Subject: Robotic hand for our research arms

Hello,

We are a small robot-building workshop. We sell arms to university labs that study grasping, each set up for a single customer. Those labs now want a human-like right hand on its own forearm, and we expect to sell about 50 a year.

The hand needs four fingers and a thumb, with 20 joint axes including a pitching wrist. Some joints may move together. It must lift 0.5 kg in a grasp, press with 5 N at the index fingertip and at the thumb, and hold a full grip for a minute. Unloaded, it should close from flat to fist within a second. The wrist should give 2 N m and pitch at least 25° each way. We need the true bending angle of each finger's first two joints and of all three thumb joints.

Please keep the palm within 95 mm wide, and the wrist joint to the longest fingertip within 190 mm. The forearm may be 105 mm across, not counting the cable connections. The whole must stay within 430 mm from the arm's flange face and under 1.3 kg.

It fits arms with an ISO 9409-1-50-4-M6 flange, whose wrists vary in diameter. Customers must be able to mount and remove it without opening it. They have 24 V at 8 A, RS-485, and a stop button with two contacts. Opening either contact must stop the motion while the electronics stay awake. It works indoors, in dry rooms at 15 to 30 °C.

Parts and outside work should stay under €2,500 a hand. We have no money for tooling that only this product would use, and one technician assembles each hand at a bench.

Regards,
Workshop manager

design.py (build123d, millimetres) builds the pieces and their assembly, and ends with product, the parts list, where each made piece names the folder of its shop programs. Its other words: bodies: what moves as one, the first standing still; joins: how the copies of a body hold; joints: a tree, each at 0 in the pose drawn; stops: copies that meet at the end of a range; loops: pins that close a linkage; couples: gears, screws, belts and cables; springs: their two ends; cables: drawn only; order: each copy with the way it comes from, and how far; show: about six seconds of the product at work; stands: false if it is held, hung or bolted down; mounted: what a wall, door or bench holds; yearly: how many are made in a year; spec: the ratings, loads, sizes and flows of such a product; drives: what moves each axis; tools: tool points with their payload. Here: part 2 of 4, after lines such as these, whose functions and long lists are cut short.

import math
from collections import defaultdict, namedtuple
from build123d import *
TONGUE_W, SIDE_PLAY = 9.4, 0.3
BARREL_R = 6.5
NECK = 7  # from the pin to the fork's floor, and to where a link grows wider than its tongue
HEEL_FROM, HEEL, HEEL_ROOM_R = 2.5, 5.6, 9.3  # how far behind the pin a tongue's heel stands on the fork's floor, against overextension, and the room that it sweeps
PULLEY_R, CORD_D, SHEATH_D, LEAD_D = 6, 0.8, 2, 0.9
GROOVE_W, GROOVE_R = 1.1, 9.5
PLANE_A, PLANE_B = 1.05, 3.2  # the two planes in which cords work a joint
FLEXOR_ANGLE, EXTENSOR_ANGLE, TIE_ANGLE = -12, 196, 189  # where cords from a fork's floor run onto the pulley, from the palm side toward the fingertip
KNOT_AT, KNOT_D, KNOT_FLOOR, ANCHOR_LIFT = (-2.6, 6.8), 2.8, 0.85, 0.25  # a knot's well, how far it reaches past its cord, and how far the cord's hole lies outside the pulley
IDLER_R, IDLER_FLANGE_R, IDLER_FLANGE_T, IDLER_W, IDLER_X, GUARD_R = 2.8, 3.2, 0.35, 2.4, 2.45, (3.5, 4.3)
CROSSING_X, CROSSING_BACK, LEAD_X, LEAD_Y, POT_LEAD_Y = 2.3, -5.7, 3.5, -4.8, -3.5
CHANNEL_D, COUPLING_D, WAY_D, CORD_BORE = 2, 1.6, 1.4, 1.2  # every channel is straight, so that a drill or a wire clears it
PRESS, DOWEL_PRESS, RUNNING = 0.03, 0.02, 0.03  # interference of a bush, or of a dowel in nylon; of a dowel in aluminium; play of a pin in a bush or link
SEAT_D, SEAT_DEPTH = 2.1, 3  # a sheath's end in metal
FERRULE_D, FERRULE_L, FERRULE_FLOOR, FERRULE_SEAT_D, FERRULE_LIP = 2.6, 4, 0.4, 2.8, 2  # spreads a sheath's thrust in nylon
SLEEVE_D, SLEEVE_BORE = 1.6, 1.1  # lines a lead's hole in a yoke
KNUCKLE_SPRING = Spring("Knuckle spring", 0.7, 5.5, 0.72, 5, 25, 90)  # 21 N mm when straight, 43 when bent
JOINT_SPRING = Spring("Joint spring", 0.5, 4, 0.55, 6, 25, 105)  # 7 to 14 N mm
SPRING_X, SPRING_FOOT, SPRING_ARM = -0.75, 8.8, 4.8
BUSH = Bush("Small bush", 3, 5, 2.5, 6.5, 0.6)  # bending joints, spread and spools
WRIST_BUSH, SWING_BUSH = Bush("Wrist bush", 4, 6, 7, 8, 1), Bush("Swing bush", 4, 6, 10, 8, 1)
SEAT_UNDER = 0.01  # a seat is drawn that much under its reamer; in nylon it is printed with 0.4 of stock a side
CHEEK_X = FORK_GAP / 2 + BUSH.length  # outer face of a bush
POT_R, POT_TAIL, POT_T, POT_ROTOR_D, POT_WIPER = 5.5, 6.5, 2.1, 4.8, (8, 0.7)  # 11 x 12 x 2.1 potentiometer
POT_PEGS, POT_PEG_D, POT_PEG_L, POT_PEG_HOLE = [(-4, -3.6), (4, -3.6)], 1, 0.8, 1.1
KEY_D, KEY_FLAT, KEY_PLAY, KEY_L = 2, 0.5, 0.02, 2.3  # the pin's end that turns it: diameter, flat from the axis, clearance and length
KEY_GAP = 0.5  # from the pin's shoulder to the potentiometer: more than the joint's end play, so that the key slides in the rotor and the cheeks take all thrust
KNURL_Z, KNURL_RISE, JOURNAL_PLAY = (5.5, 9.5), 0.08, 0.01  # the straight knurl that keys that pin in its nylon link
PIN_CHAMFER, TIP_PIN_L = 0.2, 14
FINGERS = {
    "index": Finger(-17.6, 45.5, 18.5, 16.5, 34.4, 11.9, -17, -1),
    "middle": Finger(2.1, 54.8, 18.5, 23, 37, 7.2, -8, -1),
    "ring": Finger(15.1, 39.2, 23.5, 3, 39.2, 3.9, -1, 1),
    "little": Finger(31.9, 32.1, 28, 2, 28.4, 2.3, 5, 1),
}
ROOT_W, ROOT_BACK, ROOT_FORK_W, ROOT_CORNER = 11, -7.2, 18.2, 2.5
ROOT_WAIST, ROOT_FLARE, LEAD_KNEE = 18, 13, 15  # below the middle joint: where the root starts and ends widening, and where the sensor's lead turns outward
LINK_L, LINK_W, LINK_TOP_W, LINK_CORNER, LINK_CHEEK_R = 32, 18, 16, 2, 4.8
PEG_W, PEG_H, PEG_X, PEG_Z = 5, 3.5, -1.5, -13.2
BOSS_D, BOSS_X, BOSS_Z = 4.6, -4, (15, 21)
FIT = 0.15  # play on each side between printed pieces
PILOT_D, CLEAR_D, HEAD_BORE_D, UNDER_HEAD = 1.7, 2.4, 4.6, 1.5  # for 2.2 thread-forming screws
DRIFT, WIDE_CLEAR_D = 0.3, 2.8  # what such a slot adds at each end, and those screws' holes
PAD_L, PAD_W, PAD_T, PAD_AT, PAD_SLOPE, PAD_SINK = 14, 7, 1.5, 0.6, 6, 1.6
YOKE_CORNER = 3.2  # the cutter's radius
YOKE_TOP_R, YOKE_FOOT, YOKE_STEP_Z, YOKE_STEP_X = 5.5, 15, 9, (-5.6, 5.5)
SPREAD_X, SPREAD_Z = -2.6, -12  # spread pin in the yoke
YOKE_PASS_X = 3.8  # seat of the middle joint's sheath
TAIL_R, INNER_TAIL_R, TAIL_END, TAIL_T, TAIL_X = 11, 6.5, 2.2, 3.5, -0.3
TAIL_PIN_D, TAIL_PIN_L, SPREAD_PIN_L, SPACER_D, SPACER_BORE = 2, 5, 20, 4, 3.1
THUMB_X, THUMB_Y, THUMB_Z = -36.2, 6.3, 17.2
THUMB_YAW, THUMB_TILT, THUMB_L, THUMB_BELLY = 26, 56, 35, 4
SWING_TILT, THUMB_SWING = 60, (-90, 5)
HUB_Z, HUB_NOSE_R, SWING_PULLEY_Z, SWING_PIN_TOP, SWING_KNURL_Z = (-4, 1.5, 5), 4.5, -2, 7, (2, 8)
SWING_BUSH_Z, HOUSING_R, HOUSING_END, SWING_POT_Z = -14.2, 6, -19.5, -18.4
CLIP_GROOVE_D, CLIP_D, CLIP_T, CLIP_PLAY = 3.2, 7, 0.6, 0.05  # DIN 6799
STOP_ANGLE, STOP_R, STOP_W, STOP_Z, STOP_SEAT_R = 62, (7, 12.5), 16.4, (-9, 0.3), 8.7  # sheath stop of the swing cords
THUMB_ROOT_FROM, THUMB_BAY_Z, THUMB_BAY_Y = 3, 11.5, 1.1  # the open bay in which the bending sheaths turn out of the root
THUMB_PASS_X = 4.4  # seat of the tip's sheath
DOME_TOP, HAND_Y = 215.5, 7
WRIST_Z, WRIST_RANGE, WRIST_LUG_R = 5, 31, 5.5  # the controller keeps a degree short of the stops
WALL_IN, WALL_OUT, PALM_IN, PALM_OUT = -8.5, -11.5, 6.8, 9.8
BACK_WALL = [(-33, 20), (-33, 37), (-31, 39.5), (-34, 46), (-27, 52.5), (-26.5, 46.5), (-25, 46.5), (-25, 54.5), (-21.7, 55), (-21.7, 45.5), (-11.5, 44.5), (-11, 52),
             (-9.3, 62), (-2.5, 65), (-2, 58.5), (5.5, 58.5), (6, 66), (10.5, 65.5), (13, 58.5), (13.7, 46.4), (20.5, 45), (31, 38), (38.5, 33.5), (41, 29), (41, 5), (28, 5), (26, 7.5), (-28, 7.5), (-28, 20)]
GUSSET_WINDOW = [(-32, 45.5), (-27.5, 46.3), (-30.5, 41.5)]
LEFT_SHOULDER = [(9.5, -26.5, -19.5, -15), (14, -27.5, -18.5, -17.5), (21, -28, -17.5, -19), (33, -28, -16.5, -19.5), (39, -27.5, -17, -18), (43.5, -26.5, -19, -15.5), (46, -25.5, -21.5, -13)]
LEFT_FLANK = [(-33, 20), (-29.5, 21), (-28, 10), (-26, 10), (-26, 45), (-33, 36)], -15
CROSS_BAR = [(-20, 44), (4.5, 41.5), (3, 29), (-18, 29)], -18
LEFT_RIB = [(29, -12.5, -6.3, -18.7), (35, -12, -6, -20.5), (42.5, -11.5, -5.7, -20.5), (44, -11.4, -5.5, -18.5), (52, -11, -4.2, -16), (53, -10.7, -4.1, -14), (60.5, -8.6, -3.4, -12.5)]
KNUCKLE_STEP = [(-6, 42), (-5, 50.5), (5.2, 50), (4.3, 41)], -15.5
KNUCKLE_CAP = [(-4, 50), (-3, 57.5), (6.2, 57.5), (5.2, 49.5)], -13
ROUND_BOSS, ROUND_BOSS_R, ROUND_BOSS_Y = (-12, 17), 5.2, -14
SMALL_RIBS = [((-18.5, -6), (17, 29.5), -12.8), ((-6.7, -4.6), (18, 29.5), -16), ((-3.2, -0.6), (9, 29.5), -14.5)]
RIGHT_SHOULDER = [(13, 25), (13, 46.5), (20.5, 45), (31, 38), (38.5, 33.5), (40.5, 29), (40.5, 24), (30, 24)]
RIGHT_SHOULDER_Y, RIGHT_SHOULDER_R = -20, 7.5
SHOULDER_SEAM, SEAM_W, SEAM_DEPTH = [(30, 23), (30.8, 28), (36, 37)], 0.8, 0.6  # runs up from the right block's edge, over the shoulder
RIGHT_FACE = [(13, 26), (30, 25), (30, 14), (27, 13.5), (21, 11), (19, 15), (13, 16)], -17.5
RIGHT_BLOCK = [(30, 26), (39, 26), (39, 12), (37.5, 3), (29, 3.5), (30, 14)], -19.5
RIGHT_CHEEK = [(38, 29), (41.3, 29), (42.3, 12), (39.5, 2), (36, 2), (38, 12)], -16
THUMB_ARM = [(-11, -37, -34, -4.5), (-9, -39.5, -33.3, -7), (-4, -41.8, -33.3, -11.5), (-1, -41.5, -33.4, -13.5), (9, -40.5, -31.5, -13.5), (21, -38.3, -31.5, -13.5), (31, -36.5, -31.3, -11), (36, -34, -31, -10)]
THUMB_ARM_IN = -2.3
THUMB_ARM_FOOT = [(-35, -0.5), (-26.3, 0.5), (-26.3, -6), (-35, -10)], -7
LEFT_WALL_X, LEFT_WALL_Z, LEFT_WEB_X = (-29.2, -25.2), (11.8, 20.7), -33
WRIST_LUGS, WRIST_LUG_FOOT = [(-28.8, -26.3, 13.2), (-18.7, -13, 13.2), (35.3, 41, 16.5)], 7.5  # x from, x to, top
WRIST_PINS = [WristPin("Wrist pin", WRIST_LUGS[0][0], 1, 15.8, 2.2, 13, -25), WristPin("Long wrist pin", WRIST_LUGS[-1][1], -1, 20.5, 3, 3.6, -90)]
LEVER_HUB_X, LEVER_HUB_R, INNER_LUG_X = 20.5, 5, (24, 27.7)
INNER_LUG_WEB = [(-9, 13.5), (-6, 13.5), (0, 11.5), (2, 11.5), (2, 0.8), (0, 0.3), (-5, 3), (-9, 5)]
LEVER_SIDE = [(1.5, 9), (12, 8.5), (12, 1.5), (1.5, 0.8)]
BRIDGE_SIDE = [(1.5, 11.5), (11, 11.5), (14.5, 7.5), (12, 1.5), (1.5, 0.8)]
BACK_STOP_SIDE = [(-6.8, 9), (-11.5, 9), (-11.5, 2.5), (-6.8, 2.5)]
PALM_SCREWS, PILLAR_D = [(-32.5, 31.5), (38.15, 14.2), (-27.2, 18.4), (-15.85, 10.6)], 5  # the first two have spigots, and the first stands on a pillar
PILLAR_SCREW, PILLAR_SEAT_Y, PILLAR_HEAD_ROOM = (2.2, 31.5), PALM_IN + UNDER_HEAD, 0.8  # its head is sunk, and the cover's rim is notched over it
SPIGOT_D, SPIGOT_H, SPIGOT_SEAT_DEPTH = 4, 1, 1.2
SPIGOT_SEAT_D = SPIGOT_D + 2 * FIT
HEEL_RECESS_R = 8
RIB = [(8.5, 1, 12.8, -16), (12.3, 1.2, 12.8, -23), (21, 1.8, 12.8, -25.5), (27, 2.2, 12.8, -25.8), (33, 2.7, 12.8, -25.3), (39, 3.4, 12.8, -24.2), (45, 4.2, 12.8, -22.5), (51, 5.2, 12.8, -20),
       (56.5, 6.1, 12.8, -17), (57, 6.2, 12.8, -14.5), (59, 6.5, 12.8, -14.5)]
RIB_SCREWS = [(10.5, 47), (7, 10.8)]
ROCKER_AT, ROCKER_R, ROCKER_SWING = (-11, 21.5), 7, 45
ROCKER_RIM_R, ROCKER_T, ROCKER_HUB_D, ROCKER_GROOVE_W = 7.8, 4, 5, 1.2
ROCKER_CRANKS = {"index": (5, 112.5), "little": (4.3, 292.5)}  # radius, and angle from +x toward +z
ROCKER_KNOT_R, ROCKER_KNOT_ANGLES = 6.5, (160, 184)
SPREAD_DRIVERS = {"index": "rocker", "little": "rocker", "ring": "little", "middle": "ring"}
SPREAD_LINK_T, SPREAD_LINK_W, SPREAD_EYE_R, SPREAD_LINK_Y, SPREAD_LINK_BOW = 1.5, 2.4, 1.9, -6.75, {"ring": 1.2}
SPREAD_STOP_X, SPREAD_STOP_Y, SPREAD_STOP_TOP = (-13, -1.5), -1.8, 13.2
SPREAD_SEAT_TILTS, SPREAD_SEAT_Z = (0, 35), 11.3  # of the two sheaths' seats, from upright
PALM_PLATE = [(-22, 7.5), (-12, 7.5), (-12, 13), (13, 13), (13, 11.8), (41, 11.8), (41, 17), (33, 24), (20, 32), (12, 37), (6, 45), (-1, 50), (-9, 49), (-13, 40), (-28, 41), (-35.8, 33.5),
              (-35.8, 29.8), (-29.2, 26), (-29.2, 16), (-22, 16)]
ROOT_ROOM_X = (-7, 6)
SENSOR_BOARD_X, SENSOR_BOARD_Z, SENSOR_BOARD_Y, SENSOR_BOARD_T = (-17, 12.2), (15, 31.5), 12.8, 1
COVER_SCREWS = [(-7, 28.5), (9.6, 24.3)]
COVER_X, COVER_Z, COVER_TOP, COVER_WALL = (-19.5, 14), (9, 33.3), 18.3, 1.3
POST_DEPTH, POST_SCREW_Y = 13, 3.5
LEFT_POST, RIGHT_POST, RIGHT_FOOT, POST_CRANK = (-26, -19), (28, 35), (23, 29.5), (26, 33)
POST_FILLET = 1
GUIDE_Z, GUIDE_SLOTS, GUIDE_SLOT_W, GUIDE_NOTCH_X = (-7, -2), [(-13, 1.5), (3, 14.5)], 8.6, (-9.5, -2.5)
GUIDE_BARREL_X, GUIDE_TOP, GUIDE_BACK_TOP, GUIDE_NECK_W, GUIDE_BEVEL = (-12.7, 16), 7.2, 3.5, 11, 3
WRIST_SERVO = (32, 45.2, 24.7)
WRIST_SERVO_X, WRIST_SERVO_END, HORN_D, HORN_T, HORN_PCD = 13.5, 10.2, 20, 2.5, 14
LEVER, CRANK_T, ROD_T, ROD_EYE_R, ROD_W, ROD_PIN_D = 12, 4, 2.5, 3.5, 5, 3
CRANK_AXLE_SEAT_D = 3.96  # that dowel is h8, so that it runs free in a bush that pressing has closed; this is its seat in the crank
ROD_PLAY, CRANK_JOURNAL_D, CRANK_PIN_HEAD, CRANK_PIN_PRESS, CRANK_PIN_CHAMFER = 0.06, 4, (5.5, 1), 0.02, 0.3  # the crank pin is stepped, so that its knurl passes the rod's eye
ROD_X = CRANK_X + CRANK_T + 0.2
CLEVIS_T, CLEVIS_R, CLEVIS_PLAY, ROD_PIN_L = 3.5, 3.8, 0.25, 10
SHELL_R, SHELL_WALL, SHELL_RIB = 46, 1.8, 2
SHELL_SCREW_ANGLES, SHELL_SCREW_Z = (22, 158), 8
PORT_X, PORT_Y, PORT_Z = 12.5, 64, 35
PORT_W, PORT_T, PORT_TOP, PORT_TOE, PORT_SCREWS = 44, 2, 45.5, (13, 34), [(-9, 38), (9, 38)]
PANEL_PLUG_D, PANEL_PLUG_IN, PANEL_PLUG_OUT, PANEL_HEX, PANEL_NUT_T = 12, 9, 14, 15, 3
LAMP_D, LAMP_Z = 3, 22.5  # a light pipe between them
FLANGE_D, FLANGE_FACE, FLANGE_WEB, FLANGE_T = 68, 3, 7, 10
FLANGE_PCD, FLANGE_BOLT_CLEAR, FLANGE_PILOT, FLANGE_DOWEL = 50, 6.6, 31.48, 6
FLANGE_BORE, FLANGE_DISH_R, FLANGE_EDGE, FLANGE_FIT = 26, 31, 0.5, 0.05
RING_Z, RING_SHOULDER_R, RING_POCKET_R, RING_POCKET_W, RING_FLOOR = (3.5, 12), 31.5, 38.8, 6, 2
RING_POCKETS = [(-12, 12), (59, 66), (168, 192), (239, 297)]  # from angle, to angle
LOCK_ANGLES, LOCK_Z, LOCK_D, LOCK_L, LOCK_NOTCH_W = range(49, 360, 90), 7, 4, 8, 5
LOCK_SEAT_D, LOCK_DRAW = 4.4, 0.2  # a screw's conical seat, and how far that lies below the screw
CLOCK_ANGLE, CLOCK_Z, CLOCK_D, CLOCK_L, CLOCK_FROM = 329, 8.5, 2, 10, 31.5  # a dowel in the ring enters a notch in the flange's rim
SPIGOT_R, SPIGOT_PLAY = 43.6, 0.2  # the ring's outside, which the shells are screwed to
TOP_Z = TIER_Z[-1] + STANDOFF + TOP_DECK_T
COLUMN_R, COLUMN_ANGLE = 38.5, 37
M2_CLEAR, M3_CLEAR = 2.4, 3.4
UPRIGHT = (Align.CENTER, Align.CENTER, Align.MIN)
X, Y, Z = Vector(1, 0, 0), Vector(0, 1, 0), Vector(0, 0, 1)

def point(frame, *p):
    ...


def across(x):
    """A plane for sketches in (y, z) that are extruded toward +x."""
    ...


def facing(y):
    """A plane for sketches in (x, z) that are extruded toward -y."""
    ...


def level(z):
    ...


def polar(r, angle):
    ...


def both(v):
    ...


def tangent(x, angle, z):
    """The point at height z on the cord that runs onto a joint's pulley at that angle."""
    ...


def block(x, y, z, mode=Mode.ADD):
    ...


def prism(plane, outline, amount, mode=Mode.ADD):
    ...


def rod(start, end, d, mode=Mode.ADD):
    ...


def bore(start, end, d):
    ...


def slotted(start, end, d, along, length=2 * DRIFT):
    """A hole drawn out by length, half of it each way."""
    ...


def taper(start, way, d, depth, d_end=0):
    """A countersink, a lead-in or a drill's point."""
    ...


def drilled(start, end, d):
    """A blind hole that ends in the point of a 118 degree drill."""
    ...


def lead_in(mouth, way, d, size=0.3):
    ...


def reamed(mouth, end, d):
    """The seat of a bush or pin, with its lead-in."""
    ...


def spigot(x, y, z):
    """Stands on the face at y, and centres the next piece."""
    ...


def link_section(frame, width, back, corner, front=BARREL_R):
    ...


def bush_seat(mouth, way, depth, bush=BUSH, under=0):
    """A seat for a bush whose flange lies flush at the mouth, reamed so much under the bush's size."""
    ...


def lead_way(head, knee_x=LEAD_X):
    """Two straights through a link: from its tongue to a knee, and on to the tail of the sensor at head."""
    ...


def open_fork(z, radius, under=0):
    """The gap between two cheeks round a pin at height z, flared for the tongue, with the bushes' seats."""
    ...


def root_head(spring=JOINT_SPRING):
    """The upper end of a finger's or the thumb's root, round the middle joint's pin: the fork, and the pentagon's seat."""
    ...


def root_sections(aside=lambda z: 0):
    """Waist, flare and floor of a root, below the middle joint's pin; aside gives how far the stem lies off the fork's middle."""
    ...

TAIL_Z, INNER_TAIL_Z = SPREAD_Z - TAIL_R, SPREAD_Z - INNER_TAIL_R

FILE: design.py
YOKE_SIDE = [(BARREL_R, -NECK), (BARREL_R, -YOKE_FOOT), (TAIL_T - BARREL_R, -YOKE_FOOT), (TAIL_T - BARREL_R, TAIL_Z - TAIL_END), (-BARREL_R, TAIL_Z - TAIL_END), (-BARREL_R, -NECK)]
YOKE_HOLES = [(SPREAD_Z, BUSH.bore), (INNER_TAIL_Z, TAIL_PIN_D), (TAIL_Z, TAIL_PIN_D)]
YOKE_WAYS = {cord: [spot(z) for z in (-YOKE_FOOT, -NECK)] for cord, spot in (  # from the foot to the fork's floor
    ("flexor", lambda z: tangent(PLANE_A, FLEXOR_ANGLE, z)), ("extensor", lambda z: tangent(PLANE_A, EXTENSOR_ANGLE, z)), ("middle", lambda z: Vector(YOKE_PASS_X, IDLER_R, z)))}
YOKE_WAY_EDGE = 0.2


def yoke_seat(cord):
    """The floor of a sheath's seat in the yoke, and the way of its cord from there."""
    foot, floor = YOKE_WAYS[cord]
    along = (floor - foot).normalized()
    return foot + along * SEAT_DEPTH, along


def yoke_side():
    with BuildSketch() as side:
        Polygon(*YOKE_SIDE, align=None)
        fillet(side.vertices().sort_by_distance((*YOKE_SIDE[2], 0))[0], YOKE_CORNER)
        with BuildLine():
            top = CenterArc((0, 0), YOKE_TOP_R, 8, 164)
            Polyline(top @ 1, YOKE_SIDE[-1], YOKE_SIDE[0], top @ 0)
        make_face()
    return side.sketch


def make_yoke():
    with BuildPart() as yoke:
        extrude(across(-CHEEK_X) * yoke_side(), 2 * CHEEK_X, dir=(1, 0, 0))
        open_fork(0, YOKE_TOP_R)
        for x in YOKE_STEP_X:
            block((x, 2 * x), both(GROOVE_R), (-YOKE_STEP_Z, 2 * TAIL_Z), Mode.SUBTRACT)
        block((TAIL_X, 2 * CHEEK_X), both(GROOVE_R), (-YOKE_FOOT, 2 * TAIL_Z), Mode.SUBTRACT)
        for y, z in POT_PEGS:
            bore((-CHEEK_X, y, z), (CHEEK_X, y, z), POT_PEG_HOLE)
        for z, d in YOKE_HOLES:
            bore((SPREAD_X, -GROOVE_R, z), (SPREAD_X, GROOVE_R, z), d - DOWEL_PRESS)
            lead_in((SPREAD_X, -BARREL_R, z), Y, d - DOWEL_PRESS)
        bore((LEAD_X, LEAD_Y, -YOKE_FOOT), (LEAD_X, LEAD_Y, -NECK), SLEEVE_D)
        lead_in((LEAD_X, LEAD_Y, -YOKE_FOOT), Z, SLEEVE_D, YOKE_WAY_EDGE)
        for floor, along in map(yoke_seat, YOKE_WAYS):
            drilled(floor - along * (SEAT_DEPTH + 1), floor, SEAT_D)
            bore(floor, floor + along * NECK, WAY_D)
    return yoke.part


def make_idler():
    """Its groove takes the two turns of a cord that lie side by side."""
    bore_r, floor, rim, t = (BUSH.bore + RUNNING) / 2, IDLER_R - CORD_D / 2, IDLER_FLANGE_R, IDLER_FLANGE_T
    with BuildPart() as wheel:
        with BuildSketch(Plane.XZ):
            Polygon((bore_r, 0), (rim, 0), (rim, t), (floor, t), (floor, IDLER_W - t), (rim, IDLER_W - t), (rim, IDLER_W), (bore_r, IDLER_W), align=None)
        revolve(axis=Axis.Z)
    return wheel.part


SPACER_L = -BARREL_R - WALL_IN - 0.1


def make_yoke_spacer():
    with BuildPart() as spacer:
        Cylinder(SPACER_D / 2, SPACER_L, align=UPRIGHT)
        Hole(SPACER_BORE / 2)
    return spacer.part


def pin_steps(d, length, knurl):
    """(diameter, from, to) along a sensor's pin: journal, knurl, journal, key."""
    journal, (start, end) = d - JOURNAL_PLAY, knurl
    return [(journal, 0, start), (d + KNURL_RISE, start, end), (journal, end, length), (KEY_D - KEY_PLAY, length, length + KEY_L)]


def sensor_pin(d, length, knurl):
    """A hardened pin from z = 0, with a flatted end beyond its length that turns a potentiometer."""
    with BuildPart() as pin:
        for diameter, start, end in pin_steps(d, length, knurl):
            rod((0, 0, start), (0, 0, end), diameter)
        ends = pin.faces().sort_by(Axis.Z)
        chamfer(ends[0].edges() + ends[-1].edges(), PIN_CHAMFER)
        block((KEY_FLAT, d), both(d), (length, length + 2 * KEY_L), Mode.SUBTRACT)
    return pin.part


def clip_groove(z):
    """The groove for a clip, from z up."""
    start, end = (0, 0, z), (0, 0, z + CLIP_T + CLIP_PLAY)
    bore(start, end, CLIP_D)
    rod(start, end, CLIP_GROOVE_D)


JOINT_PIN_L, SWING_PIN_L = 2 * CHEEK_X - KEY_GAP, SWING_PIN_TOP - SWING_POT_Z - POT_T - KEY_GAP
SWING_GROOVE_Z = SWING_PIN_TOP - SWING_BUSH_Z + 0.1


def make_joint_pin():
    return sensor_pin(BUSH.bore, JOINT_PIN_L, KNURL_Z)


def make_swing_pin():
    with BuildPart() as pin:
        add(sensor_pin(SWING_BUSH.bore, SWING_PIN_L, SWING_KNURL_Z))
        clip_groove(SWING_GROOVE_Z)
    return pin.part


def spring_wrap(size):
    return 360 * size.turns + size.lean


def spring_path(size):
    """Foot, coil and arm of a spring, in its joint's frame."""
    coil = Edge.make_helix(size.pitch, size.pitch * spring_wrap(size) / 360, size.r).moved(Location(Plane((SPRING_X, 0, 0), x_dir=(0, -1, 0), z_dir=(-1, 0, 0))))
    foot, arm = Vector(0, 0, -SPRING_FOOT), Vector(0, *polar(SPRING_ARM, 90 - size.lean))
    return Wire([Edge.make_line(coil @ 0 + foot, coil @ 0), coil, Edge.make_line(coil @ 1, coil @ 1 + arm)])


def torsion_spring(size):
    path = spring_path(size)
    with BuildPart() as spring:
        with BuildSketch(Plane(path @ 0, z_dir=path % 0)):
            Circle(size.wire / 2)
        sweep(path=path, is_frenet=True, transition=Transition.TRANSFORMED)
    return spring.part


def make_knuckle_spring():
    return torsion_spring(KNUCKLE_SPRING)


def make_joint_spring():
    return torsion_spring(JOINT_SPRING)


# ================================================================ thumb
SWING_PLACE = Pos(THUMB_X, THUMB_Y, THUMB_Z) * Rot(-SWING_TILT, 0, 0)  # in the palm; Z is the swing axis
THUMB_ARM_PLACE = Rot(SWING_TILT, 0, 0) * Rot(0, 0, THUMB_YAW) * Rot(-THUMB_TILT, 0, 0) * Rot(0, 0, -90)  # the slanted arm, in the frame of the swing axis
THUMB_HEAD = Pos(0, 0, THUMB_L)
THUMB_FLOOR = THUMB_L - NECK
THUMB_SEATS = {  # the floor of each ferrule's seat, and the way of its cord from there
    "thumb middle": (point(THUMB_HEAD, tangent(PLANE_A, FLEXOR_ANGLE, -NECK - FERRULE_LIP)), Z.rotate(Axis.X, FLEXOR_ANGLE)), "thumb tip": (Vector(THUMB_PASS_X, IDLER_R, THUMB_FLOOR - FERRULE_LIP), Z)}
THUMB_BAY_TOP = THUMB_FLOOR - FERRULE_LIP - FERRULE_L + 0.5
THUMB_LEAD_WAY = Vector(LEAD_X, LEAD_Y, THUMB_FLOOR), Vector(LEAD_X, THUMB_BAY_Y, THUMB_BAY_Z + 3)
THUMB_LEAD_KNEE = THUMB_LEAD_WAY[0] + (THUMB_LEAD_WAY[1] - THUMB_LEAD_WAY[0]) * 0.55
THUMB_SENSOR_TAIL = lead_way(THUMB_HEAD)[2]
SWING_HOLE_TOP = SWING_PIN_TOP + 0.5
SWING_KNOT_ANGLE = STOP_ANGLE + 180 - sum(THUMB_SWING) / 2


def make_thumb_root():
    edge = THUMB_PASS_X + FERRULE_SEAT_D / 2 + FIT
    with BuildPart() as arm:
        loft([link_section(Pos(0, 0, THUMB_ROOT_FROM - THUMB_L), ROOT_W - 2, -HUB_NOSE_R, 3), *root_sections()], ruled=True)
        root_head(KNUCKLE_SPRING)
    with BuildPart() as worked:
        add(arm.part.moved(THUMB_HEAD))
        prism(facing(GROOVE_R), [(-LINK_W, THUMB_BAY_Z - 4), (-ROOT_W / 2, THUMB_BAY_Z - 2), (0, THUMB_BAY_Z), (LINK_W, THUMB_BAY_Z), (LINK_W, THUMB_BAY_Z + 3), (edge, THUMB_L - ROOT_WAIST),
                                 (edge, THUMB_BAY_TOP), (PEG_X, THUMB_BAY_TOP), (-LINK_W, THUMB_BAY_Z)], GROOVE_R - THUMB_BAY_Y, Mode.SUBTRACT)
        for floor, along in THUMB_SEATS.values():
            bore(floor - along * (FERRULE_L + 0.5), floor, FERRULE_SEAT_D)
            bore(floor, floor + along * FERRULE_L, WAY_D)
        start, end = THUMB_LEAD_WAY
        bore(start + (start - end) * 0.05, end + (end - start) * 0.3, CHANNEL_D)
        drilled(THUMB_SENSOR_TAIL + (THUMB_SENSOR_TAIL - THUMB_LEAD_KNEE) * 0.2, THUMB_LEAD_KNEE, CHANNEL_D)
    low, shoulder, nose = HUB_Z
    with BuildPart() as root:
        with BuildSketch(Plane.XZ):
            floor, groove, half = PULLEY_R - CORD_D / 2, SWING_PULLEY_Z, GROOVE_W / 2
            Polygon((0, low), (BARREL_R, low), (BARREL_R, groove - half), (floor, groove - half), (floor, groove + half), (BARREL_R, groove + half), (BARREL_R, shoulder),
                    (HUB_NOSE_R, nose), (0, nose), align=None)
        revolve(axis=Axis.Z)
        add(worked.part.moved(THUMB_ARM_PLACE))
        reamed((0, 0, low), (0, 0, SWING_HOLE_TOP), SWING_BUSH.bore)
        taper((0, 0, SWING_HOLE_TOP), Z, SWING_BUSH.bore - SEAT_UNDER, 0.3 * SWING_BUSH.bore)
        bore((*polar(PULLEY_R - 3, SWING_KNOT_ANGLE), groove), (*polar(GROOVE_R, SWING_KNOT_ANGLE), groove), KNOT_D - 0.4)
    return root.part


# ================================================================ palm
def knuckle_place(f, spread=0):
    """A yoke in the palm's frame, turned about its spread pin."""
    return Pos(f.x, 0, f.z) * Rot(0, f.lean, 0) * Pos(SPREAD_X, 0, SPREAD_Z) * Rot(0, spread, 0) * Pos(-SPREAD_X, 0, -SPREAD_Z)


def on_yoke(digit, z):
    """The point in the palm at height z on a yoke's line of pins."""
    return point(knuckle_place(FINGERS[digit]), SPREAD_X, 0, z)


def on_rocker(r, angle):
    return Vector(ROCKER_AT[0], 0, ROCKER_AT[1]) + (X * r).rotate(Axis.Y, -angle)


SPREAD_PIVOTS = {"rocker": on_rocker(0, 0)} | {digit: on_yoke(digit, SPREAD_Z) for digit in FINGERS}


def link_ends(digit):
    """The pins of the link that spreads a finger: its driver's, and its own."""
    driver = SPREAD_DRIVERS[digit]
    return on_rocker(*ROCKER_CRANKS[digit]) if driver == "rocker" else on_yoke(driver, INNER_TAIL_Z), on_yoke(digit, TAIL_Z)


def spread_of(digit):
    """How far a yoke turns over the rocker's swing: index -21, middle 7, ring 11, little 20 degrees."""
    driver, (start, end), pivot = SPREAD_DRIVERS[digit], link_ends(digit), SPREAD_PIVOTS[digit]
    pin = SPREAD_PIVOTS[driver] + (start - SPREAD_PIVOTS[driver]).rotate(Axis.Y, ROCKER_SWING if driver == "rocker" else spread_of(driver))
    reach = pin - pivot
    corner = math.degrees(math.acos((reach.length ** 2 + TAIL_R ** 2 - (end - start).length ** 2) / (2 * reach.length * TAIL_R)))
    return math.degrees(math.atan2(-reach.X, -reach.Z)) + math.copysign(corner, (start - pivot).cross(end - pivot).Y) - FINGERS[digit].lean


SPREADS = {digit: (spread_of(digit) + 180) % 360 - 180 for digit in FINGERS}


def boss(outline, top, bevel):
    """A bevelled block that stands on the palm's back wall."""
    with BuildPart() as shape:
        prism(facing(WALL_OUT + 1), outline, WALL_OUT + 1 - top)
        chamfer(shape.faces().sort_by(Axis.Y)[0].edges(), bevel)
    return shape.part


def round_boss():
    x, z = ROUND_BOSS
    with BuildPart() as shape:
        rod((x, WALL_OUT + 1, z), (x, ROUND_BOSS_Y, z), 2 * ROUND_BOSS_R)
        fillet(shape.faces().sort_by(Axis.Y)[0].edges(), 1)
    return shape.part


def rib_body(rows, base, bevel):
    """A faceted rib that stands on y = base, its long edges bevelled."""
    sections = []
    for z, x0, x1, top in rows:
        with BuildSketch(level(z)) as section:
            Polygon((x0, base), (x0, top + bevel), (x0 + bevel, top), (x1 - bevel, top), (x1, top + bevel), (x1, base), align=None)
        sections.append(section.sketch)
    with BuildPart() as rib:
        loft(sections, ruled=True)
    return rib.part


def left_shoulder():
    sections = []
    for z, x0, x1, top in LEFT_SHOULDER:
        with BuildSketch(level(z)) as section:
            with Locations(((x0 + x1) / 2, (top + WALL_IN - 0.5) / 2)):
                RectangleRounded(x1 - x0, WALL_IN - 0.5 - top, 0.36 * min(x1 - x0, WALL_IN - 0.5 - top))
        sections.append(section.sketch)
    with BuildPart() as shoulder:
        loft(sections)
    return shoulder.part


def right_shoulder():
    with BuildPart() as shoulder:
        with BuildSketch(facing(WALL_OUT + 1)) as outline:
            Polygon(*RIGHT_SHOULDER, align=None)
            fillet([v for v in outline.vertices() if v.X > 14 and v.Y > 25], RIGHT_SHOULDER_R + 0.5)
        extrude(amount=WALL_OUT + 1 - RIGHT_SHOULDER_Y)
        fillet([e for e in shoulder.faces().sort_by(Axis.Y)[0].edges() if e.center().X > 14 and e.center().Z > 24.8], RIGHT_SHOULDER_R)
        with BuildPart(mode=Mode.SUBTRACT):
            prism(facing(WALL_OUT), [*SHOULDER_SEAM, *[(x + SEAM_W, z) for x, z in SHOULDER_SEAM[::-1]]], WALL_OUT - RIGHT_SHOULDER_Y + 1)
            add(shoulder.part.moved(Pos(0, SEAM_DEPTH, -SEAM_DEPTH / 2)), mode=Mode.SUBTRACT)
    return shoulder.part


ROCKER_CORD_Y = ROCKER_T / 2 - BARREL_R
STOP_PLACE = SWING_PLACE * Rot(0, 0, STOP_ANGLE)  # X points from the swing axis to its sheath stop
SWING_POT_PLACE = SWING_PLACE * Pos(0, 0, SWING_POT_Z) * Rot(0, 0, 90)
SWING_LEAD_WAY = point(SWING_POT_PLACE, POT_LEAD_Y, -POT_TAIL, POT_T / 2), Vector(LEFT_WALL_X[1] + 1, -4.5, 14.5)
CLEVIS_X = ROD_X - CLEVIS_PLAY - CLEVIS_T, INNER_LUG_X[1]


def spread_seat(side):
    """The floor of a spread sheath's seat, and the way of its cord from there to the rocker's rim; side 1 is the cord that closes the fingers."""
    tilt = SPREAD_SEAT_TILTS[side > 0]
    rim, way = on_rocker(ROCKER_R, tilt + 90 + 90 * side) + Y * ROCKER_CORD_Y, Z.rotate(Axis.Y, -tilt)
    return rim - way * ((rim.Z - SPREAD_SEAT_Z) / way.Z), way


def swing_housing():
    """The housing of the thumb's swing bush, and the stop from which both swing cords run straight onto their pulley."""
    (inner, outer), (low, high), face = STOP_R, STOP_Z, SWING_BUSH_Z + SWING_BUSH.length - SWING_BUSH.flange_t
    with BuildPart() as stop:
        prism(level(low), [(0, -HOUSING_R + 1), (inner, -STOP_W / 2), (outer, -STOP_W / 2), (outer, STOP_W / 2), (inner, STOP_W / 2), (0, HOUSING_R - 1)], high - low)
        prism(facing(STOP_W), [(0, low), (inner, low), (outer, face), (outer, high), (inner, high), (inner, face), (0, face)], 2 * STOP_W, Mode.INTERSECT)
    with BuildPart() as housing:
        add(stop.part.moved(Rot(0, 0, STOP_ANGLE)))
        block((WRIST_LUGS[0][1] - THUMB_X, 2 * outer), both(2 * outer), (low, HUB_Z[0] - SIDE_PLAY), Mode.SUBTRACT)  # clear of the left post
        rod((0, 0, face), (0, 0, HOUSING_END), 2 * HOUSING_R)
    return housing.part.moved(SWING_PLACE)


def swing_rooms():
    """The swing bush's seat, the slot behind it for clip and sensor, and the two sheaths' seats."""
    face = SWING_BUSH_Z + SWING_BUSH.length - SWING_BUSH.flange_t
    reamed(point(SWING_PLACE, 0, 0, face), point(SWING_PLACE, 0, 0, SWING_BUSH_Z), SWING_BUSH.outside)
    with Locations(SWING_POT_PLACE * Pos(0, -POT_TAIL - FIT)):
        Box(2 * (POT_R + FIT), 3 * POT_TAIL, SWING_BUSH_Z - SWING_POT_Z, align=(Align.CENTER, Align.MIN, Align.MIN), mode=Mode.SUBTRACT)
    for x, y, d in ((0, 0, POT_ROTOR_D + 1), *((*peg, POT_PEG_D + 2 * FIT) for peg in POT_PEGS)):
        bore(point(SWING_POT_PLACE, x, y, 0), point(SWING_POT_PLACE, x, y, -POT_PEG_L - 0.2), d if x else KEY_D + 1)
    start, end = SWING_LEAD_WAY
    bore(start + (start - end) * 0.15, end + (end - start) * 0.15, CHANNEL_D)
    for y in both(PULLEY_R):
        floor, mouth, exit_ = (point(STOP_PLACE, r, y, SWING_PULLEY_Z) for r in (STOP_SEAT_R, STOP_R[1], STOP_R[0]))
        bore(floor, mouth, FERRULE_SEAT_D)
        bore(floor, exit_, WAY_D)
        bore(exit_, point(STOP_PLACE, 0, y, SWING_PULLEY_Z), CHANNEL_D)

def post_sweep():
    """The room of the right post in the palm, over the wrist's range: its two slanted sides are the stop faces."""
    half, gap = POST_DEPTH / 2, POST_DEPTH / 2 + SIDE_PLAY
    cos, sin = polar(1, WRIST_RANGE)
    front = [(y, WRIST_Z + (half - y * cos) / sin) for y in (3 * half, gap)] + [(gap, WRIST_Z + gap)]
    return front + [(-y, z) for y, z in front[::-1]]


def wrist_lever():
    """The inner lug with the rod's clevis, the bridge to the outer lug, and both stop faces."""
    post, outer = (INNER_LUG_X[1], WRIST_LUGS[-1][0]), WRIST_LUGS[-1][1]
    with BuildPart() as lever:
        rod((LEVER_HUB_X, 0, WRIST_Z), (post[0], 0, WRIST_Z), 2 * LEVER_HUB_R)
        rod((CLEVIS_X[0], LEVER, WRIST_Z), (outer, LEVER, WRIST_Z), 2 * CLEVIS_R)
        for (x0, x1), side in ((INNER_LUG_X, INNER_LUG_WEB), (CLEVIS_X, LEVER_SIDE), ((INNER_LUG_X[0], outer), BRIDGE_SIDE), ((INNER_LUG_X[0], outer - 1), BACK_STOP_SIDE)):
            prism(across(x0), side, x1 - x0)
        prism(across(post[0]), post_sweep(), post[1] - post[0], Mode.SUBTRACT)
        rear = LEVER - ROD_EYE_R - 0.6
        prism(across(ROD_X - CLEVIS_PLAY), [(rear - 3, -1), (2 * LEVER, -1), (2 * LEVER, LEVER), (rear, LEVER), (rear, WRIST_Z - 1)], ROD_T + 2 * CLEVIS_PLAY, Mode.SUBTRACT)
    return lever.part


def wrist_pin_place(pin):
    """In the palm: Z runs along the pin from its outer end, and X out of its clip's slot."""
    return Location(Plane((pin.start, 0, WRIST_Z), x_dir=(0, *polar(1, pin.slot)), z_dir=X * pin.way))


def make_palm_body():
    with BuildPart() as palm:
        # The back wall, and the blocks and ribs that stand on it
        prism(facing(WALL_IN), BACK_WALL, WALL_IN - WALL_OUT)
        prism(facing(WALL_OUT + 1.5), GUSSET_WINDOW, 2, Mode.SUBTRACT)
        add(left_shoulder())
        add(right_shoulder())
        for shape, bevel in ((LEFT_FLANK, 0.8), (CROSS_BAR, 1.5), (KNUCKLE_STEP, 1.4), (KNUCKLE_CAP, 1), (RIGHT_FACE, 1.2), (RIGHT_BLOCK, 1.4), (RIGHT_CHEEK, 1.2)):
            add(boss(*shape, bevel))
        for x, z, top in SMALL_RIBS:
            add(boss([(x[0], z[0]), (x[1], z[0]), (x[1], z[1]), (x[0], z[1])], top, 0.6))
        add(round_boss())
        add(rib_body(LEFT_RIB, WALL_OUT + 1, 0.6))
        # Seat of the central rib
        prism(facing(WALL_OUT), [(RIB[0][2] + FIT, 0), (RIB[0][2] + FIT, RIB[-1][0]), *[(x - FIT, z) for z, x, _, _ in RIB[::-1]]], 20, Mode.SUBTRACT)
        for x, z in RIB_SCREWS:
            bore((x, WALL_IN, z), (x, WALL_OUT, z), CLEAR_D)
            bore((x, WALL_IN, z), (x, WALL_OUT + UNDER_HEAD, z), HEAD_BORE_D)
        # The thumb's side block, with the housing of its swing bush
        add(rib_body(THUMB_ARM, THUMB_ARM_IN, 1))
        prism(facing(THUMB_ARM_IN), THUMB_ARM_FOOT[0], THUMB_ARM_IN - THUMB_ARM_FOOT[1])
        block(WRIST_LUGS[0][:2], (THUMB_ARM_FOOT[1], THUMB_ARM_IN), (-1, WRIST_LUG_FOOT))
        block(LEFT_WALL_X, (WALL_IN - 0.5, PALM_IN), LEFT_WALL_Z)
        block((LEFT_WEB_X, LEFT_WALL_X[0] + 1), (WALL_IN - 0.5, -1), (WRIST_LUG_FOOT + 0.5, LEFT_WALL_Z[1] - 0.5))
        add(swing_housing())
        x, z = PALM_SCREWS[0]
        rod((x, WALL_IN, z), (x, PALM_IN, z), PILLAR_D)
        # Wrist lugs and lever
        for x0, x1, top in WRIST_LUGS:
            rod((x0, 0, WRIST_Z), (x1, 0, WRIST_Z), 2 * WRIST_LUG_R)
            block((x0, x1), (WALL_IN - 0.5, PALM_IN), (WRIST_LUG_FOOT, top))
        add(wrist_lever())
        for pin in WRIST_PINS:
            place = wrist_pin_place(pin)
            reamed(place.position, point(place, 0, 0, pin.length), WRIST_BUSH.bore)
            with BuildSketch(Plane(place * Pos(0, 0, pin.groove - FIT / 2))) as slot:
                SlotCenterPoint((CLIP_D / 2, 0), (0, 0), CLIP_D + 2 * FIT)
            extrude(slot.sketch, CLIP_T + CLIP_PLAY + FIT, mode=Mode.SUBTRACT)
        bore((2 * THUMB_X, 0, WRIST_Z), (WRIST_LUGS[0][0], 0, WRIST_Z), WRIST_BUSH.bore + 2 * FIT)
        bore((CLEVIS_X[0], LEVER, WRIST_Z), (CLEVIS_X[1], LEVER, WRIST_Z), ROD_PIN_D - PRESS - SEAT_UNDER)
        bore((CLEVIS_X[1], LEVER, WRIST_Z), (WRIST_LUGS[-1][1], LEVER, WRIST_Z), M3_CLEAR)
        swing_rooms()
        # Inside: the stop of the spread sheaths, the spread bushes, room for the knuckles' heels, the palm plate's screws
        block(SPREAD_STOP_X, (WALL_IN - 0.5, SPREAD_STOP_Y), (WRIST_LUG_FOOT, SPREAD_STOP_TOP))
        for side in both(1):
            floor, way = spread_seat(side)
            bore(floor, floor + way * FERRULE_L, WAY_D)
            bore(floor, floor - way * 2 * FERRULE_L, FERRULE_SEAT_D)
        for pivot in SPREAD_PIVOTS.values():
            bush_seat(pivot + Y * WALL_IN, -Y, WALL_IN - WALL_OUT)
        for digit, f in FINGERS.items():
            knuckle = knuckle_place(f, SPREADS[digit] / 2).position
            bore(knuckle + Y * WALL_IN, knuckle - Y * HEEL_ROOM_R, 2 * HEEL_RECESS_R)
        for x, z in PALM_SCREWS[:2]:
            spigot(x, PALM_IN, z)
        for x, z in PALM_SCREWS:
            bore((x, PALM_IN + SPIGOT_H, z), (x, PALM_OUT - 10.2, z), PILOT_D)
        x, z = PILLAR_SCREW
        rod((x, WALL_IN, z), (x, PALM_IN, z), BOSS_D)
        bore((x, PALM_IN, z), (x, PILLAR_SEAT_Y - 10.2, z), PILOT_D)
    return palm.part


def make_central_rib():
    with BuildPart() as rib:
        add(rib_body(RIB, WALL_OUT, 1))
        for x, z in RIB_SCREWS:
            bore((x, WALL_OUT, z), (x, WALL_OUT - 5.6, z), PILOT_D)
    return rib.part


ROCKER_L = 2 * BARREL_R
ROCKER_PINS = [polar(r, -angle) for r, angle in ROCKER_CRANKS.values()]  # the rocker's X is the palm's x, its Y the palm's -z
ROCKER_KNOTS = [polar(ROCKER_KNOT_R, -angle) for angle in ROCKER_KNOT_ANGLES]


def make_spread_rocker():
    rim, floor, hub, side = ROCKER_RIM_R, ROCKER_R - CORD_D / 2, ROCKER_HUB_D / 2, (ROCKER_T - ROCKER_GROOVE_W) / 2
    with BuildPart() as rocker:
        with BuildSketch(Plane.XZ):
            Polygon((0, 0), (rim, 0), (rim, side), (floor, side), (floor, ROCKER_T - side), (rim, ROCKER_T - side), (rim, ROCKER_T), (hub, ROCKER_T), (hub, ROCKER_L), (0, ROCKER_L), align=None)
        revolve(axis=Axis.Z)
        for (x, y), d in (((0, 0), BUSH.bore), *((spot, TAIL_PIN_D) for spot in ROCKER_PINS)):
            bore((x, y, 0), (x, y, ROCKER_L), d - DOWEL_PRESS)
            lead_in((x, y, 0), Z, d - DOWEL_PRESS)
        with Locations(*ROCKER_KNOTS):
            Hole(CORD_BORE / 2)
    return rocker.part


def spread_link_length(digit):
    start, end = link_ends(digit)
    return (end - start).length


def spread_link_outline(digit):
    """From its driver's pin along +X; a bowed one passes round the eye beside it."""
    length, bow = spread_link_length(digit), SPREAD_LINK_BOW.get(digit)
    with BuildSketch() as outline:
        with Locations((0, 0), (length, 0)):
            Circle(SPREAD_EYE_R)
        if bow:
            SlotArc(Edge.make_three_point_arc((0, 0), (length / 2, -bow), (length, 0)), SPREAD_LINK_W)
        else:
            Rectangle(length, SPREAD_LINK_W, align=(Align.MIN, Align.CENTER))
    return outline.sketch


def spread_link(digit):
    with BuildPart() as link:
        extrude(spread_link_outline(digit), SPREAD_LINK_T, dir=Z)
        with Locations((0, 0), (spread_link_length(digit), 0)):
            Hole((TAIL_PIN_D + RUNNING) / 2)
    return link.part


def make_index_spread_link():
    return spread_link("index")


def make_middle_spread_link():
    return spread_link("middle")


def make_ring_spread_link():
    return spread_link("ring")


def make_little_spread_link():
    return spread_link("little")


def make_palm_plate():
    with BuildPart() as plate:
        with BuildSketch(facing(PALM_OUT)):
            Polygon(*PALM_PLATE, align=None)
            left, right = ROOT_ROOM_X
            for digit, f in FINGERS.items():  # room for each root, fully bent, at both ends of its spread
                for spread in (0, SPREADS[digit]):
                    corners = [point(knuckle_place(f, spread), x, 0, z) for x, z in ((left, -NECK), (right, -NECK), (right, NECK + 1), (left, NECK + 1))]
                    Polygon(*[(p.X, p.Z) for p in corners], align=None, mode=Mode.SUBTRACT)
        extrude(amount=PALM_OUT - PALM_IN)
        for pivot in SPREAD_PIVOTS.values():
            bush_seat(pivot + Y * PALM_IN, Y, PALM_OUT - PALM_IN)
        left, right, by_thumb, by_wrist = (Vector(x, PALM_IN, z) for x, z in PALM_SCREWS)
        through, notch = Y * (PALM_OUT - PALM_IN), by_thumb - X * (CLEAR_D - DRIFT)
        for mouth, d in ((right, CLEAR_D), (left, WIDE_CLEAR_D), (by_wrist, WIDE_CLEAR_D)):
            bore(mouth, mouth + through, d)
        slotted(notch, notch + through, CLEAR_D, X, 2 * CLEAR_D)  # open to the edge, which is too near for a wide hole
        bore(right, right + Y * SPIGOT_SEAT_DEPTH, SPIGOT_SEAT_D)
        slotted(left, left + Y * SPIGOT_SEAT_DEPTH, SPIGOT_SEAT_D, right - left)
        x, z = PILLAR_SCREW
        bore((x, PALM_IN, z), (x, PALM_OUT, z), WIDE_CLEAR_D)
        bore((x, PILLAR_SEAT_Y, z), (x, PALM_OUT, z), HEAD_BORE_D)
        for x, z in COVER_SCREWS:
            rod((x, PALM_OUT, z), (x, SENSOR_BOARD_Y, z), BOSS_D)
            bore((x, PALM_IN, z), (x, SENSOR_BOARD_Y, z), PILOT_D)
    return plate.part


COVER_SEAT_Y = SENSOR_BOARD_Y + SENSOR_BOARD_T + 1.1
COVER_MIDDLE = sum(COVER_X) / 2, sum(COVER_Z) / 2


def make_palm_cover():
    with BuildPart() as cover:
        block(COVER_X, (PALM_OUT, COVER_TOP), COVER_Z)
        fillet(cover.edges().filter_by(Axis.Y), 2.5)
        chamfer(cover.faces().sort_by(Axis.Y)[-1].edges(), 0.8)
        block((COVER_X[0] + COVER_WALL, COVER_X[1] - COVER_WALL), (PALM_OUT, COVER_TOP - COVER_WALL), (0, COVER_Z[1] - COVER_WALL), Mode.SUBTRACT)
        for x, z in COVER_SCREWS:
            rod((x, SENSOR_BOARD_Y + SENSOR_BOARD_T, z), (x, COVER_TOP - 1, z), HEAD_BORE_D + 1.8)
            bore((x, PALM_OUT, z), (x, COVER_TOP, z), CLEAR_D)
            bore((x, COVER_SEAT_Y, z), (x, COVER_TOP, z), HEAD_BORE_D)
        x, z = PILLAR_SCREW
        block((x - HEAD_BORE_D / 2, x + HEAD_BORE_D / 2), (PALM_OUT, PALM_OUT + PILLAR_HEAD_ROOM), (z, COVER_Z[1]), Mode.SUBTRACT)
    return cover.part


def make_palm_pad():
    with BuildPart() as pad:
        with BuildSketch():
            RectangleRounded(COVER_X[1] - COVER_X[0] - 2.4, COVER_Z[1] - COVER_Z[0] - 2.4, 2.5)
            with Locations(*[(x - COVER_MIDDLE[0], COVER_MIDDLE[1] - z) for x, z in COVER_SCREWS]):
                Circle(HEAD_BORE_D / 2, mode=Mode.SUBTRACT)
        extrude(amount=PAD_T)
    return pad.part


SENSOR_BOARD_PLACE = Pos(0, SENSOR_BOARD_Y, 0) * Rot(-90, 0, 0)  # the board's X is the palm's x, its Y the palm's -z


def make_sensor_board():
    with BuildPart() as board:
        block(SENSOR_BOARD_X, [-z for z in SENSOR_BOARD_Z], (0, SENSOR_BOARD_T))
        with Locations(*[(x, -z) for x, z in COVER_SCREWS]):
            Hole(M2_CLEAR / 2)
    return board.part


# ================================================================ wrist
POST_FOOT_Z = TOP_Z - DOME_TOP  # in the palm's frame
CRANK_Z = POST_FOOT_Z + WRIST_SERVO[2] / 2
ROD_L = WRIST_Z - CRANK_Z
POST_HOLE_DEPTH, POST_THREAD, GUIDE_HEAD_DEPTH, GUIDE_PILOT_DEPTH = 9, 7, 2, 6


def post_outline(x):
    """A post seen along the wrist's axis."""
    with BuildSketch(across(x)) as outline:
        with Locations((0, WRIST_Z)):
            Circle(POST_DEPTH / 2)
            Rectangle(POST_DEPTH, WRIST_Z - POST_FOOT_Z, align=(Align.CENTER, Align.MAX))
    return outline.sketch


def wrist_post(ear, foot, outward):
    """The wrist's bush goes in from +x, the crank's from -x; the guide's screw from the outer side."""
    with BuildPart() as post:
        extrude(post_outline(foot[0]), ear[1] - foot[0])
        if ear != foot:  # cranked, so that its foot stands clear of the adjusters
            low, high = (POST_FOOT_Z + z for z in POST_CRANK)
            block((foot[1], ear[1]), both(POST_DEPTH), (POST_FOOT_Z, low), Mode.SUBTRACT)
            block((foot[0], ear[0]), both(POST_DEPTH), (high, WRIST_Z + POST_DEPTH), Mode.SUBTRACT)
            fillet([post.edges().filter_by(Axis.Y).sort_by_distance(corner)[0] for corner in ((foot[1], 0, low), (ear[0], 0, high))], POST_FILLET)
            bore((foot[0], 0, CRANK_Z), (foot[1], 0, CRANK_Z), WRIST_BUSH.outside)
            lead_in((foot[0], 0, CRANK_Z), X, WRIST_BUSH.outside)
        bush_seat((ear[1], 0, WRIST_Z), -X, ear[1] - ear[0], WRIST_BUSH)
        z, face = sum(GUIDE_Z) / 2, ear[outward > 0]
        bore((ear[0], 0, z), (ear[1], 0, z), CLEAR_D)
        bore((face, 0, z), (face - outward * GUIDE_HEAD_DEPTH, 0, z), HEAD_BORE_D)
        for y in both(POST_SCREW_Y):
            bore((sum(foot) / 2, y, POST_FOOT_Z), (sum(foot) / 2, y, POST_FOOT_Z + POST_THREAD), 3)
            drilled((sum(foot) / 2, y, POST_FOOT_Z), (sum(foot) / 2, y, POST_FOOT_Z + POST_HOLE_DEPTH), 2.5)
    return post.part


def make_left_post():
    return wrist_post(LEFT_POST, LEFT_POST, -1)


def make_right_post():
    return wrist_post(RIGHT_POST, RIGHT_FOOT, 1)


def guide_slots():
    with BuildSketch(level(GUIDE_Z[0])) as slots:
        for start, end in GUIDE_SLOTS:
            with Locations(((start + end) / 2, 0)):
                RectangleRounded(end - start, GUIDE_SLOT_W, 2)
    return slots.sketch


def make_cord_guide():
    """A bridge between the posts, with a barrel round the wrist's axis that the sheaths bend in."""
    with BuildPart() as guide:
        block((LEFT_POST[1], RIGHT_POST[0]), both(POST_DEPTH / 2), GUIDE_Z)
        chamfer(guide.faces().sort_by(Axis.Z)[-1].edges().filter_by(Axis.X), GUIDE_BEVEL)
        with BuildSketch(across(GUIDE_BARREL_X[0])):
            with Locations((0, WRIST_Z)):
                Circle(POST_DEPTH / 2)
                Rectangle(GUIDE_NECK_W, WRIST_Z - GUIDE_Z[1] + GUIDE_BEVEL, align=(Align.CENTER, Align.MAX))
            with Locations((0, GUIDE_TOP)):
                Rectangle(POST_DEPTH, POST_DEPTH, align=(Align.CENTER, Align.MIN), mode=Mode.SUBTRACT)
        extrude(amount=GUIDE_BARREL_X[1] - GUIDE_BARREL_X[0])
        extrude(guide_slots(), GUIDE_TOP - GUIDE_Z[0], mode=Mode.SUBTRACT)
        fillet([edge for wire in guide.faces().sort_by(Axis.Z)[0].inner_wires() for edge in wire.edges()], 0.7)
        block(GUIDE_BARREL_X, (0, -POST_DEPTH), (GUIDE_BACK_TOP, GUIDE_TOP), Mode.SUBTRACT)  # clear of the spread's stop and links
        block(GUIDE_NOTCH_X, (0, -POST_DEPTH), (0, GUIDE_TOP), Mode.SUBTRACT)  # the spread's sheaths leave here
        z = sum(GUIDE_Z) / 2
        bore((LEFT_POST[1], 0, z), (GUIDE_SLOTS[0][0], 0, z), PILOT_D)
        bore((RIGHT_POST[0], 0, z), (RIGHT_POST[0] - GUIDE_PILOT_DEPTH, 0, z), PILOT_D)
    return guide.part


HORN_HOLES = [polar(HORN_PCD / 2, 45 + 90 * k) for k in range(4)]
CSK_M2_D = 4.5


def crank_outline():
    with BuildSketch() as outline:
        Circle(HORN_D / 2 + 0.5)
        SlotCenterPoint((LEVER / 2, 0), (LEVER, 0), 2 * ROD_EYE_R + 1)
    return outline.sketch


def make_wrist_crank():
    with BuildPart() as crank:
        extrude(crank_outline(), CRANK_T)
        bore((LEVER, 0, 0), (LEVER, 0, CRANK_T), ROD_PIN_D)
        bore((0, 0, 0), (0, 0, CRANK_T), CRANK_AXLE_SEAT_D)
        lead_in((0, 0, CRANK_T), -Z, CRANK_AXLE_SEAT_D)
        with Locations(*[(x, y, CRANK_T) for x, y in HORN_HOLES]):
            CounterSinkHole(M2_CLEAR / 2, CSK_M2_D / 2, counter_sink_angle=90)
    return crank.part


def rod_outline():
    with BuildSketch() as outline:
        with Locations((0, 0), (0, ROD_L)):
            Circle(ROD_EYE_R)
        Rectangle(ROD_W, ROD_L, align=(Align.CENTER, Align.MIN))
    return outline.sketch


ROD_EYES = [(0, CRANK_JOURNAL_D + ROD_PLAY), (ROD_L, ROD_PIN_D + ROD_PLAY)]  # y, bore


def make_wrist_rod():
    with BuildPart() as link:
        extrude(rod_outline(), ROD_T)
        for y, d in ROD_EYES:
            bore((0, y, 0), (0, y, ROD_T), d)
    return link.part


CRANK_PIN_L = CRANK_T + ROD_T + 0.4


def make_crank_pin():
    """Knurled where it sits in the crank; the journal's shoulder seats on that, and sets the rod's end play."""
    with BuildPart() as pin:
        Cylinder((ROD_PIN_D + CRANK_PIN_PRESS) / 2, CRANK_PIN_L, align=UPRIGHT)
        chamfer(pin.faces().sort_by(Axis.Z)[0].edges(), CRANK_PIN_CHAMFER)
        rod((0, 0, CRANK_T), (0, 0, CRANK_PIN_L), CRANK_JOURNAL_D)
        rod((0, 0, CRANK_PIN_L), (0, 0, CRANK_PIN_L + CRANK_PIN_HEAD[1]), CRANK_PIN_HEAD[0])
    return pin.part


def wrist_pin_steps(pin):
    """(diameter, from, to): the knurl goes in last, and doesn't pass the bush."""
    return [(WRIST_BUSH.bore + KNURL_RISE, 0, pin.knurl), (WRIST_BUSH.bore - JOURNAL_PLAY, pin.knurl, pin.length)]


def wrist_pin(size):
    with BuildPart() as pin:
        for diameter, start, end in wrist_pin_steps(size):
            rod((0, 0, start), (0, 0, end), diameter)
        ends = pin.faces().sort_by(Axis.Z)
        chamfer(ends[0].edges() + ends[-1].edges(), PIN_CHAMFER)
        clip_groove(size.groove)
    return pin.part


def make_wrist_pin():
    return wrist_pin(WRIST_PINS[0])


def make_long_wrist_pin():
    return wrist_pin(WRIST_PINS[1])


# ================================================================ forearm
COLUMNS = [polar(COLUMN_R, COLUMN_ANGLE + 90 * k) for k in range(4)]
FLANGE_BOLTS = [polar(FLANGE_PCD / 2, 45 + 90 * k) for k in range(4)]
SHELL_SCREWS = [side * angle for side in both(1) for angle in SHELL_SCREW_ANGLES]
RADIAL_THREAD, RADIAL_HOLE = 5.5, 7.5


def radial(angle, r, z):
    return Vector(*polar(r, angle), z)


def flange_profile():
    """(radius, z) of the turned flange, from its bore round by the underside."""
    bore_r, pilot, rim, c = FLANGE_BORE / 2, FLANGE_PILOT / 2, (FLANGE_D - FLANGE_FIT) / 2, FLANGE_EDGE
    return [(bore_r, 0), (pilot - c, 0), (pilot, c), (pilot, FLANGE_FACE), (rim, FLANGE_FACE), (rim, FLANGE_T - c), (rim - c, FLANGE_T), (FLANGE_DISH_R, FLANGE_T),
            (FLANGE_DISH_R, FLANGE_WEB), (bore_r, FLANGE_WEB)]


LOCK_SEATS = [radial(angle, (FLANGE_D - FLANGE_FIT) / 2, LOCK_Z - LOCK_DRAW) for angle in LOCK_ANGLES]
CLOCK_NOTCH_W = CLOCK_D + FLANGE_FIT


def make_base_flange():
    with BuildPart() as flange:
        with BuildSketch(Plane.XZ):
            Polygon(*flange_profile(), align=None)
        revolve(axis=Axis.Z)
        with Locations(*FLANGE_BOLTS):
            Hole(FLANGE_BOLT_CLEAR / 2)
        with Locations((FLANGE_PCD / 2, 0)):
            Hole(FLANGE_DOWEL / 2)
        for angle, mouth in zip(LOCK_ANGLES, LOCK_SEATS):
            taper(mouth, radial(angle, -1, 0), LOCK_SEAT_D, LOCK_SEAT_D / 2)
        with Locations(Rot(0, 0, CLOCK_ANGLE) * Pos(FLANGE_D / 2, 0, FLANGE_WEB)):
            Box(FLANGE_T, CLOCK_NOTCH_W, FLANGE_T, align=UPRIGHT, mode=Mode.SUBTRACT)
    return flange.part


def ring_profile():
    """(radius, z) of the turned ring, from its shoulder round by the underside."""
    (low, high), seat, c = RING_Z, FLANGE_D / 2, FLANGE_EDGE
    return [(RING_SHOULDER_R, FLANGE_T), (seat, FLANGE_T), (seat, low + c), (seat + c, low), (SPIGOT_R, low), (SPIGOT_R, high - c), (SPIGOT_R - c, high), (RING_SHOULDER_R, high)]


def make_foot_ring():
    low, high = RING_Z
    with BuildPart() as foot:
        with BuildSketch(Plane.XZ):
            Polygon(*ring_profile(), align=None)
        revolve(axis=Axis.Z)
        with BuildSketch(level(low + RING_FLOOR)) as pockets:
            for start, end in RING_POCKETS:
                SlotArc(Edge.make_three_point_arc(*(polar(RING_POCKET_R, angle) for angle in (start, (start + end) / 2, end))), RING_POCKET_W)
        extrude(pockets.sketch, high, dir=Z, mode=Mode.SUBTRACT)
        with Locations(*COLUMNS, *PORT_SCREWS):
            Hole(3 / 2)
        for angle, z, d in (*((angle, LOCK_Z, LOCK_D) for angle in LOCK_ANGLES), (CLOCK_ANGLE, CLOCK_Z, CLOCK_D - DOWEL_PRESS)):
            bore(radial(angle, SHELL_R, z), radial(angle, RING_SHOULDER_R, z), d)
        for angle in SHELL_SCREWS:
            start = radial(angle, SPIGOT_R + 0.1, SHELL_SCREW_Z)
            bore(start, radial(angle, SPIGOT_R - RADIAL_THREAD, SHELL_SCREW_Z), 2.5)
            drilled(start, radial(angle, SPIGOT_R - RADIAL_HOLE, SHELL_SCREW_Z), 2.05)
    return foot.part


PORT_HOLES = [*((x, PORT_Z, PANEL_PLUG_D + 2 * FIT) for x in both(PORT_X)), (0, LAMP_Z, LAMP_D + 1)]  # x, z, diameter
PORT_KNEE = PORT_Y - 2 * PORT_T - 8  # the foot is full width from here to the bend


def port_foot(end):
    """The bracket's foot, from its toe as far as y = end."""
    half = [PORT_TOE, (PORT_W / 2, PORT_KNEE), (PORT_W / 2, end)]
    with BuildSketch() as foot:
        Polygon(*half, *[(-x, y) for x, y in half[::-1]], align=None)
        fillet(foot.vertices().group_by(Axis.Y)[0], 3)
        with Locations(*PORT_SCREWS):
            Circle(M3_CLEAR / 2, mode=Mode.SUBTRACT)
    return foot.sketch


def port_face():
    """The bracket's upright, in (x, z), from the end of its bend."""
    low = RING_Z[1] + 2 * PORT_T
    with BuildSketch() as face:
        with Locations((0, low)):
            Rectangle(PORT_W, PORT_TOP - low, align=(Align.CENTER, Align.MIN))
        fillet(face.vertices().group_by(Axis.Y)[-1], 4)
        for x, z, d in PORT_HOLES:
            with Locations((x, z)):
                Circle(d / 2, mode=Mode.SUBTRACT)
    return face.sketch


def make_port_bracket():
    """Bent with an inside radius of one thickness."""
    y, z = PORT_Y - 2 * PORT_T, RING_Z[1] + 2 * PORT_T
    with BuildPart() as bracket:
        extrude(level(RING_Z[1]) * port_foot(y), PORT_T, dir=Z)
        with BuildSketch(across(-PORT_W / 2)):
            with Locations((y, z)):
                Circle(2 * PORT_T)
                Circle(PORT_T, mode=Mode.SUBTRACT)
                Rectangle(2 * PORT_T, 2 * PORT_T, align=(Align.MIN, Align.MAX), mode=Mode.INTERSECT)
        extrude(amount=PORT_W)
        extrude(facing(PORT_Y) * port_face(), PORT_T, dir=-Y)
    return bracket.part


def turned(point, angle):
    v = Vector(*point).rotate(Axis.Z, angle)
    return v.X, v.Y
